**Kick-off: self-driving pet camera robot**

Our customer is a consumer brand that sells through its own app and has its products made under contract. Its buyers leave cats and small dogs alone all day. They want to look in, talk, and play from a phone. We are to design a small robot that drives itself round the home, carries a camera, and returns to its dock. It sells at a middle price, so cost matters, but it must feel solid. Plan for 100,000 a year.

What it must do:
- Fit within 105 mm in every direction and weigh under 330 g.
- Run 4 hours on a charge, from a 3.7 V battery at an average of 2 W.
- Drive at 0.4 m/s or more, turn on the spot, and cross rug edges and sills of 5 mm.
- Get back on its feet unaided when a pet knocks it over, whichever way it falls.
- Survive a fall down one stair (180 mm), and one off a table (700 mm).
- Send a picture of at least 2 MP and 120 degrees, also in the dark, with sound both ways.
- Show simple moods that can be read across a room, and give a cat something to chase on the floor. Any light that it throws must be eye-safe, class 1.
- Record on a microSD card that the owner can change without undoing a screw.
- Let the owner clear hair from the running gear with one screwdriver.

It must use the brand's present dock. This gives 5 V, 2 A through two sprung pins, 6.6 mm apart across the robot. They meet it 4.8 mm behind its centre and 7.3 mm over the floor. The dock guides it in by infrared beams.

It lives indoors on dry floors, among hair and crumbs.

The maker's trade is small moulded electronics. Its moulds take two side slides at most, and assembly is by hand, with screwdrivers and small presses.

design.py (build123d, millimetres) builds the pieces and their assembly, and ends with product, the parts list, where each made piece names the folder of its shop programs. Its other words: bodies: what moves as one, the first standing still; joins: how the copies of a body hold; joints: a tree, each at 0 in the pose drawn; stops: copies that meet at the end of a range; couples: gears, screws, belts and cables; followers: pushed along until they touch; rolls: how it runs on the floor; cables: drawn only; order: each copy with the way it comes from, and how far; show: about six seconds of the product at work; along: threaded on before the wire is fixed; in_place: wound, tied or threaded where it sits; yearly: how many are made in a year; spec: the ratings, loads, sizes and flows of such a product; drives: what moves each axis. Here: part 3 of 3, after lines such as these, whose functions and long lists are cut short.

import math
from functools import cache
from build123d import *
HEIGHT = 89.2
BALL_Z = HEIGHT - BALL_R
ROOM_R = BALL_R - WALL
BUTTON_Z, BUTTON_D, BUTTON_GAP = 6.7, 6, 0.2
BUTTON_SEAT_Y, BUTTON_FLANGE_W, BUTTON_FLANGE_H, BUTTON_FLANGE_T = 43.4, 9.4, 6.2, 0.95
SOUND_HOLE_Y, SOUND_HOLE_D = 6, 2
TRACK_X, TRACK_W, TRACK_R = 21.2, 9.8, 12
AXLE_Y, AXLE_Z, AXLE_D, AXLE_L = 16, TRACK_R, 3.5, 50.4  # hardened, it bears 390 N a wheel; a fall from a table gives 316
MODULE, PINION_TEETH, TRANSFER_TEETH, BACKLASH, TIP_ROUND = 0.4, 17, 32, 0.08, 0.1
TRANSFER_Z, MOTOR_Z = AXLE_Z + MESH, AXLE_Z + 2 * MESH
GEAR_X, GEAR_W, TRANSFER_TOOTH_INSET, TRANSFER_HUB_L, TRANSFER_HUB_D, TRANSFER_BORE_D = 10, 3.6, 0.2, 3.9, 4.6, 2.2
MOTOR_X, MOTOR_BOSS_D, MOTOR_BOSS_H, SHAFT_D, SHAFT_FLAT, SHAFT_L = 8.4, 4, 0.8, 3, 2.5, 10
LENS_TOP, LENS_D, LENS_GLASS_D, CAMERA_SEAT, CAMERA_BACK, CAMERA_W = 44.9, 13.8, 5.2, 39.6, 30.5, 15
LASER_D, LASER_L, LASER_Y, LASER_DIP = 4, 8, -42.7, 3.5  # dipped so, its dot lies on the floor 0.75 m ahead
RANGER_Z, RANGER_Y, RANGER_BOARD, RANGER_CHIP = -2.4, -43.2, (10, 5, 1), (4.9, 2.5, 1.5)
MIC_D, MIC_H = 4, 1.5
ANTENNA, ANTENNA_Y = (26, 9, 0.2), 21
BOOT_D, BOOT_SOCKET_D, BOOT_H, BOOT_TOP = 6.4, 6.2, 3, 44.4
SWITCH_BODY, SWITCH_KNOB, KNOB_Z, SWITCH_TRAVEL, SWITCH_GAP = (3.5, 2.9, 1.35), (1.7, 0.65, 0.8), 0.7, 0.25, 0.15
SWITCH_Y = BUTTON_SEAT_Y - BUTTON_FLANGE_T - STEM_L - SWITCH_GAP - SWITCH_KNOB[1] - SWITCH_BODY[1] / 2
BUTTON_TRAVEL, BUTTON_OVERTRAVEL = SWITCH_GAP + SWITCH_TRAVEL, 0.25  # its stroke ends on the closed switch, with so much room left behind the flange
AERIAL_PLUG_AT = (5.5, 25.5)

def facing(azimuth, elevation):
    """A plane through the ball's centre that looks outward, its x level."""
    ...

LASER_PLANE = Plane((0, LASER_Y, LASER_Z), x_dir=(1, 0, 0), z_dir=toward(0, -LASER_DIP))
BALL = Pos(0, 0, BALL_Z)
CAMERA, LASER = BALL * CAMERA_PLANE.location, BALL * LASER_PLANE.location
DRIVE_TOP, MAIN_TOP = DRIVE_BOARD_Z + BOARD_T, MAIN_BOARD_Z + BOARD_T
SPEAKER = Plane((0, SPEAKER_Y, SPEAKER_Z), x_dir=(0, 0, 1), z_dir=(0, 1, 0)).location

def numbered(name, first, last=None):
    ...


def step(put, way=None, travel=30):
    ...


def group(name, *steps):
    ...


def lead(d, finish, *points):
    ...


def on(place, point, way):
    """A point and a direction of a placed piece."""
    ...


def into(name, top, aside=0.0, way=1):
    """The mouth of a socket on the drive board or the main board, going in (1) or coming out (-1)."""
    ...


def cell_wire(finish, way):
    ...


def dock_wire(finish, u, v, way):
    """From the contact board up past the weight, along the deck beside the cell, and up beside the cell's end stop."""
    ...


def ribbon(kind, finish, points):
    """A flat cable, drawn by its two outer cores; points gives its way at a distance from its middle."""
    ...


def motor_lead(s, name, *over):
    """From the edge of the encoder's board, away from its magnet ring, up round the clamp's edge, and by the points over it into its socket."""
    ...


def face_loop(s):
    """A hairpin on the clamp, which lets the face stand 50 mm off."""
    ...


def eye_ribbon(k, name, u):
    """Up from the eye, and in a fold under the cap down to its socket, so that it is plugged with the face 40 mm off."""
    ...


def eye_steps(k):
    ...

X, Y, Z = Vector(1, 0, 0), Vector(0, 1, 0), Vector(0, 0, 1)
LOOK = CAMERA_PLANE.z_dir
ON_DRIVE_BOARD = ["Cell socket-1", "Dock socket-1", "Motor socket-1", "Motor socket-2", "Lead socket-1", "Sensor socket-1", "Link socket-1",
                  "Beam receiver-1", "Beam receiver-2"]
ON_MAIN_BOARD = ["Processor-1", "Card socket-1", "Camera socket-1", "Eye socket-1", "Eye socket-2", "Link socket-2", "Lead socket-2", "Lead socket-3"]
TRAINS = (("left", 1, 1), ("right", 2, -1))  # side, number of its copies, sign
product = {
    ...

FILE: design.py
    "bodies": {
        "frame": ["Frame-1"],
        **{f"{side} {body}": [f"{piece}-{k}" for piece in pieces] for side, k, _ in TRAINS
           for body, pieces in (("sprocket", ["Sprocket"]), ("idler", ["Idler"]), ("transfer gear", ["Transfer gear"]), ("motor shaft", ["Motor shaft", "Motor pinion"]))},
        "button": ["Power button-1"],
        "knob": ["Switch knob-1"],
    },
    "joins": [
        *[[f"{piece}-{k}", "Wheel carrier-1", "press"] for piece in ("Axle", "Transfer pin") for k in (1, 2)],
        *[[f"Hub cap-{cap}", f"Axle-{axle}", "press"] for cap, axle in ((1, 1), (2, 2), (3, 2), (4, 1))],
        *[[f"Motor pinion-{k}", f"Motor shaft-{k}", "press"] for k in (1, 2)],
        *[[f"Insert-{k}", "Frame-1", "press"] for k in (1, 2)],  # they are melted in, and the plastic sets round their knurls
        *[[f"Charging contact-{k}", "Contact board-1", "solder"] for k in (1, 2)],
        *[[part, "Drive board-1", "solder"] for part in ON_DRIVE_BOARD + ["Power switch-1"]],
        *[[part, "Main board-1", "solder"] for part in ON_MAIN_BOARD],
        *[[part, f"Eye board-{k + 1}", "solder"] for k in (0, 1) for part in eye_steps(k)[0] + [f"Eye socket-{k + 3}"]],
        ["Memory card-1", "Card socket-1", "press"],  # it is latched under the socket's lid, on sprung contacts
        *[[pad, "Clamp-1", "glue"] for pad in ["Cell pad-1", *numbered("Foam pad", 1, 2)]], *[[pad, "Cell-1", "glue"] for pad in numbered("Foam pad", 3, 4)],
        ["Heat pad-1", "Heat spreader-1", "glue"], ["Lens seal-1", "Face frame-1", "glue"], ["Speaker gasket-1", "Speaker-1", "glue"], ["Antenna-1", "Top cap-1", "glue"],
        ["Laser-1", "Face frame-1", "glue"], ["Range sensor-1", "Face frame-1", "glue"],
        ["Camera window-1", "Visor-1", "glue"], ["Laser window-1", "Visor-1", "glue"], ["Visor-1", "Face frame-1", "glue"],
        ["Microphone boot-1", "Top cap-1", "press"], ["Microphone-1", "Microphone boot-1", "press"], ["Sensor boot-1", "Range sensor-1", "press"],
        ["Top cap-1", "Face frame-1", "snap"], ["Top cap-1", "Rear band-1", "snap"],
    ],
    "joints": [
        *[{"name": f"{side} {name}", "type": "hinge", "on": "frame", "moves": f"{side} {body}", "at": [s * x, s * y, z], "axis": [1, 0, 0]} for side, _, s in TRAINS
          for name, body, x, y, z in (("track", "sprocket", TRACK_X, AXLE_Y, AXLE_Z), ("idler", "idler", TRACK_X, -AXLE_Y, AXLE_Z),
                                      ("transfer", "transfer gear", GEAR_X + GEAR_W / 2, AXLE_Y, TRANSFER_Z), ("motor", "motor shaft", MOTOR_X, AXLE_Y, MOTOR_Z))],
        {"name": "power button", "type": "slide", "on": "frame", "moves": "button", "at": [0, BUTTON_SEAT_Y, BALL_Z + BUTTON_Z], "axis": [0, -1, 0], "range": [0, BUTTON_TRAVEL]},
        {"name": "power switch", "type": "slide", "on": "frame", "moves": "knob", "at": [0, SWITCH_Y, BALL_Z + BUTTON_Z], "axis": [0, -1, 0], "range": [0, SWITCH_TRAVEL]},
    ],
    "followers": [{"joint": "power switch", "between": ["Switch knob-1", "Power button-1"], "toward": -1}],
    "stops": [{"joint": "power button", "at": 0, "between": ["Power button-1", "Clamp-1"]},
              {"joint": "power button", "at": BUTTON_TRAVEL, "between": ["Power button-1", "Switch knob-1"]},
              {"joint": "power switch", "at": SWITCH_TRAVEL, "between": ["Switch knob-1", "Power switch-1"]}],
    "couples": [couple for side, k, _ in TRAINS for couple in (
        {"follows": f"{side} transfer", "drive": f"{side} track", "ratio": -PINION_TEETH / TRANSFER_TEETH, "between": [f"Transfer gear-{k}", f"Sprocket-{k}"]},
        {"follows": f"{side} motor", "drive": f"{side} transfer", "ratio": -TRANSFER_TEETH / PINION_TEETH, "between": [f"Motor pinion-{k}", f"Transfer gear-{k}"]},
        {"follows": f"{side} idler", "drive": f"{side} track", "between": [f"Idler-{k}", f"Sprocket-{k}"], "belt": f"Track-{k}"})],
    # The gear motor gives 12 mN m steadily, and 19.5 at the 0.6 A to which its bridge limits it; two meshes pass 90% of it.
    # A turn of the sprocket pays out 68 mm of track: 485 rpm is 0.55 m/s, and the motor runs at 550 under the 3 mN m of a level floor.
    "drives": [{"joint": f"{side} track", "by": [f"Motor-{k}", f"Motor shaft-{k}"], "rated": 0.0108, "peak": 0.0175, "speed": 2910, "brake": False} for side, k, _ in TRAINS],
    "rolls": {"along": [0, -1, 0], "wheels": [[f"{side} track", f"Sprocket-{k}"] for side, k, _ in TRAINS]},

    # Rails:
    #   5 V, 2 A from the dock, by the two contacts and the contact board's guard against reversal, to a switching charger on the drive board, ahead of the cell's bay.
    #   It draws 1.9 A at most, charges with 1 A, tells the controller that the dock is there, and passes from dock to cell without a gap.
    #   The system's rail is the charger's output, 3.1 to 4.3 V: 2.3 A at most (motors 2 x 0.6, link 1, sensors 0.1), from the cell by a 3 A plug and a 2.6 A fuse.
    #   It feeds both bridges, the drive board's two 3.3 V rails (the controller's is always on, the sensors' is switched), and by the link ribbon (1.5 A) main board, amplifier and eyes.
    #   The main board makes 3.3 V (0.5 A, buck-boost, from 2.5 V up), 1.8 V (0.15 A) and 0.9 V (0.6 A) for processor, radio, camera and card, and a quiet 2.5 V for the microphone.
    # Heat: watching from the dock, 1.8 W and the charger's 0.35 W warm the air in the ball by 18 K (8.4 K/W); the cell, low on the deck, stays under its 45 C in a room of 25.
    # Loads and inputs:
    #   Left and right motor: the two bridges of an AT8833, which limit each to 0.6 A and tell the controller its current; they and their Hall encoders by a lead of six cores each. Shorting a bridge brakes.
    #   Laser: a transistor on the drive board, two cores. Range sensor: the motion controller's I2C, four cores. Dock beams: two receivers on the drive board.
    #   Camera and eyes with their infrared emitters: ribbons from the main board. Speaker: its amplifier. Microphone and antenna: processor and radio.
    #   There is no stop button; the power button, the reset switch and the watchdog each put the bridges to sleep.
    "cables": [
        *[cell_wire(f"{colour} plastic", way) for colour, way in (("red", -1), ("black", 0), ("white", 1))],
        *[dock_wire(f"{colour} plastic", *core) for colour, core in (("red", (1, 1, -3)), ("red", (1, -1, -1)), ("black", (-1, 1, 1)), ("yellow", (-1, -1, 3)))],
        motor_lead(1, "left motor", ((-24, *into("left motor", DRIVE_TOP)[0][1:]), (1, 0, 0))),
        motor_lead(-1, "right motor", ((28.5, -22, 49), (-0.6, -0.6, 0.7)), ((20.5, -28, 51.6), (-1, 0, 0))),
        # The leads of face and cap have loops, so that they are plugged before these close
        lead(0.9, "red plastic", on(LASER, (0, 0, -LASER_L), (0, 0, -1)), ((-2.5, -30, 44.5), (-0.8, 0.6, -0.5)), *face_loop(-1), into("laser", DRIVE_TOP)),
        lead(1, "grey plastic", ((2, RANGER_Y + RANGER_BOARD[2], BALL_Z + RANGER_Z), (0, 1, 0)), ((4, -34, 40), (0.6, 1, 0)), *face_loop(1), into("ranger", DRIVE_TOP)),
        *ribbon("Camera socket", "#c87820 plastic", lambda u: (on(CAMERA, (u, 3, CAMERA_BACK - 0.7), (0, 1, 0)), ((u, -24.3, 64), (0, 0, 1)), ((u, -24.3, 74), (0, 0, 1)), ((u, -22, 76.5), (0, 1, 0)),
                                                               ((u, -19.8, 74), (0, 0, -1)), ((u, -19.8, 63.5), (0, 0, -1)), into("camera", MAIN_TOP, u))),
        *[core for k, name in enumerate(("left eye", "right eye")) for core in ribbon("Eye socket", "#c87820 plastic", lambda u: eye_ribbon(k, name, u))],
        *ribbon("Link socket", "white plastic", lambda u: (into("link", DRIVE_TOP, u, -1), ((31.5, 22 + u, 54.9), (0, 0, 1)), into("link", MAIN_TOP, u))),
        lead(1, "red plastic", on(SPEAKER, (0, -6.2, -3.2), (0, -1, -0.8)), ((-13, 36, 37.5), (-1, 0.1, 0.7)), ((-22, 35, 43), (-1, -0.5, 0.5)), ((-30, 27, 50), (-0.5, -0.7, 1)),
             ((-32, 23, 56), (0, -0.2, 1)), into("speaker", MAIN_TOP)),
        lead(0.9, "blue plastic", ((0, SOUND_HOLE_Y, BALL_Z + BOOT_TOP - 1.2 - MIC_H), (0, 0, -1)), ((-9, -3, 77), (-0.3, -1, -0.3)), ((0, -14, 73), (1, 0, -0.1)),
             ((10, 2, 71), (0.2, 1, -0.1)), ((13.5, 26, 68.5), (0, 1, -0.2)), ((13, 33.5, 63.5), (0, 0.1, -1)), into("microphone", MAIN_TOP)),
        lead(0.8, "black plastic", on(BALL * facing(180, 62).location, (0, 0, ROOM_R - ANTENNA[2]), (0, 0, -1)), ((-13, 10, 73), (-0.5, -1, -0.4)), ((-4, -10, 67), (1, -0.2, -0.1)),
             ((9, 3, 65.5), (0, 1, -0.05)), ((6, 19, 64), (-0.1, 1, -0.3)), ((*AERIAL_PLUG_AT, MAIN_TOP + 1.6), (0, 1, -0.4))),
    ],
    "order": [
        step("Lower shell-1"),
        group("frame", step("Frame-1"), step(numbered("Insert", 1, 2), -Z, 20),
              group("contacts", step("Contact board-1"), step(numbered("Charging contact", 1, 2), -Z, 8)),
              step("@contacts", Z), step("Keel weight-1", Z), step(numbered("Machine screw", 3, 4), -Z, 12)),
        step("@frame", Z, 60),
        step(numbered("Tapping screw", 1, 4), Z),
        *[part for side, k, s in TRAINS for part in (group(f"{side} motor", step([f"Motor-{k}", f"Motor shaft-{k}"]), step(f"Motor pinion-{k}", X * s, 12)), step(f"@{side} motor", Z))],
        group("cell", step("Cell-1"), step("Foam pad-3", X, 8), step("Foam pad-4", -X, 8)),
        step("@cell", Z),
        group("speaker", step("Speaker-1"), step("Speaker gasket-1", Y, 8)),
        step("@speaker", Z),
        group("clamp", step("Clamp-1"), step(["Cell pad-1", *numbered("Foam pad", 1, 2)], -Z, 14)),
        step("@clamp", Z),
        step(numbered("Tapping screw", 5, 8), Z, 35),
        step("Power button-1", Z, 25),
        group("drive board", step("Drive board-1"), step(ON_DRIVE_BOARD, Z, 8), step(["Power switch-1", "Switch knob-1"], -Z, 8)),
        step("@drive board", Z),
        step(numbered("Tapping screw", 9, 11), Z),
        group("main board", step("Main board-1"), step(ON_MAIN_BOARD, Z, 8), step("Memory card-1", Y, 16)),
        step("@main board", Z, 15),
        group("spreader", step("Heat spreader-1"), step("Heat pad-1", -Z, 8)),
        step("@spreader", Z, 15),
        step(numbered("Tapping screw", 12, 15), Z, 15),
        group("face", step("Face frame-1"), step("Laser-1", -LASER_PLANE.z_dir, 15),
              group("range sensor", step("Range sensor-1"), step("Sensor boot-1", -Y, 5)), step("@range sensor", Y, 20),
              *eye_steps(0)[1], *eye_steps(1)[1],
              step(["Camera-1", "Camera lens-1", "Camera sensor-1"], -LOOK, 25), step(numbered("Camera screw", 1, 2), -LOOK, 20), step("Lens seal-1", LOOK, 6),
              group("visor", step("Visor-1"), step("Camera window-1", -Y, 6), step("Laser window-1", -Y, 6)), step("@visor", -Y, 50)),
        step("@face", -Y, 60),
        step("Rear band-1", Z, 35),
        step(numbered("Tapping screw", 16, 17), Z, 15),
        group("cap", step("Top cap-1"), step("Antenna-1", -Z, 20), group("microphone", step("Microphone boot-1"), step("Microphone-1", -Z, 5)), step("@microphone", -Z, 20)),
        step("@cap", Z, 20),
        # A track is endless, and is stretched over its wheels
        group("wheel set", step("Wheel carrier-1"), step(numbered("Transfer gear", 1, 2), Z, 15),
              *[part for _, k, s in TRAINS for part in (step(f"Transfer pin-{k}", X * s, 10), step(f"Axle-{k}", X * -s, 45))],
              step(numbered("Ballast", 1, 2), Z, 20), step(numbered("Tapping screw", 18, 19), Z, 15),
              *[part for _, k, s in TRAINS for part in (step([f"Sprocket-{k}", f"Idler-{k}"], X * s, 20), step([f"Hub cap-{k}", f"Hub cap-{k + 2}"], X * s, 8), {"put": [f"Track-{k}"], "in_place": "opened"})]),
        step("@wheel set", -Z, 35),
        step(numbered("Machine screw", 1, 2), -Z, 15),
    ],
    "show": [
        {"move": {"power button": BUTTON_TRAVEL}, "seconds": 0.3},
        {"move": {"power button": 0}, "light": True, "seconds": 0.4},
        {"move": {"roll": 60}, "seconds": 1.5},
        {"move": {"roll": 35}, "seconds": 0.7},
        {"move": {"roll": 160}, "seconds": 1},
        {"move": {"roll": 0}, "seconds": 2},
    ],
    "spec": {"size": [95, 95, HEIGHT], "grams": 284, "volts": 3.7, "watts": 2, "run_hours": 4},
}
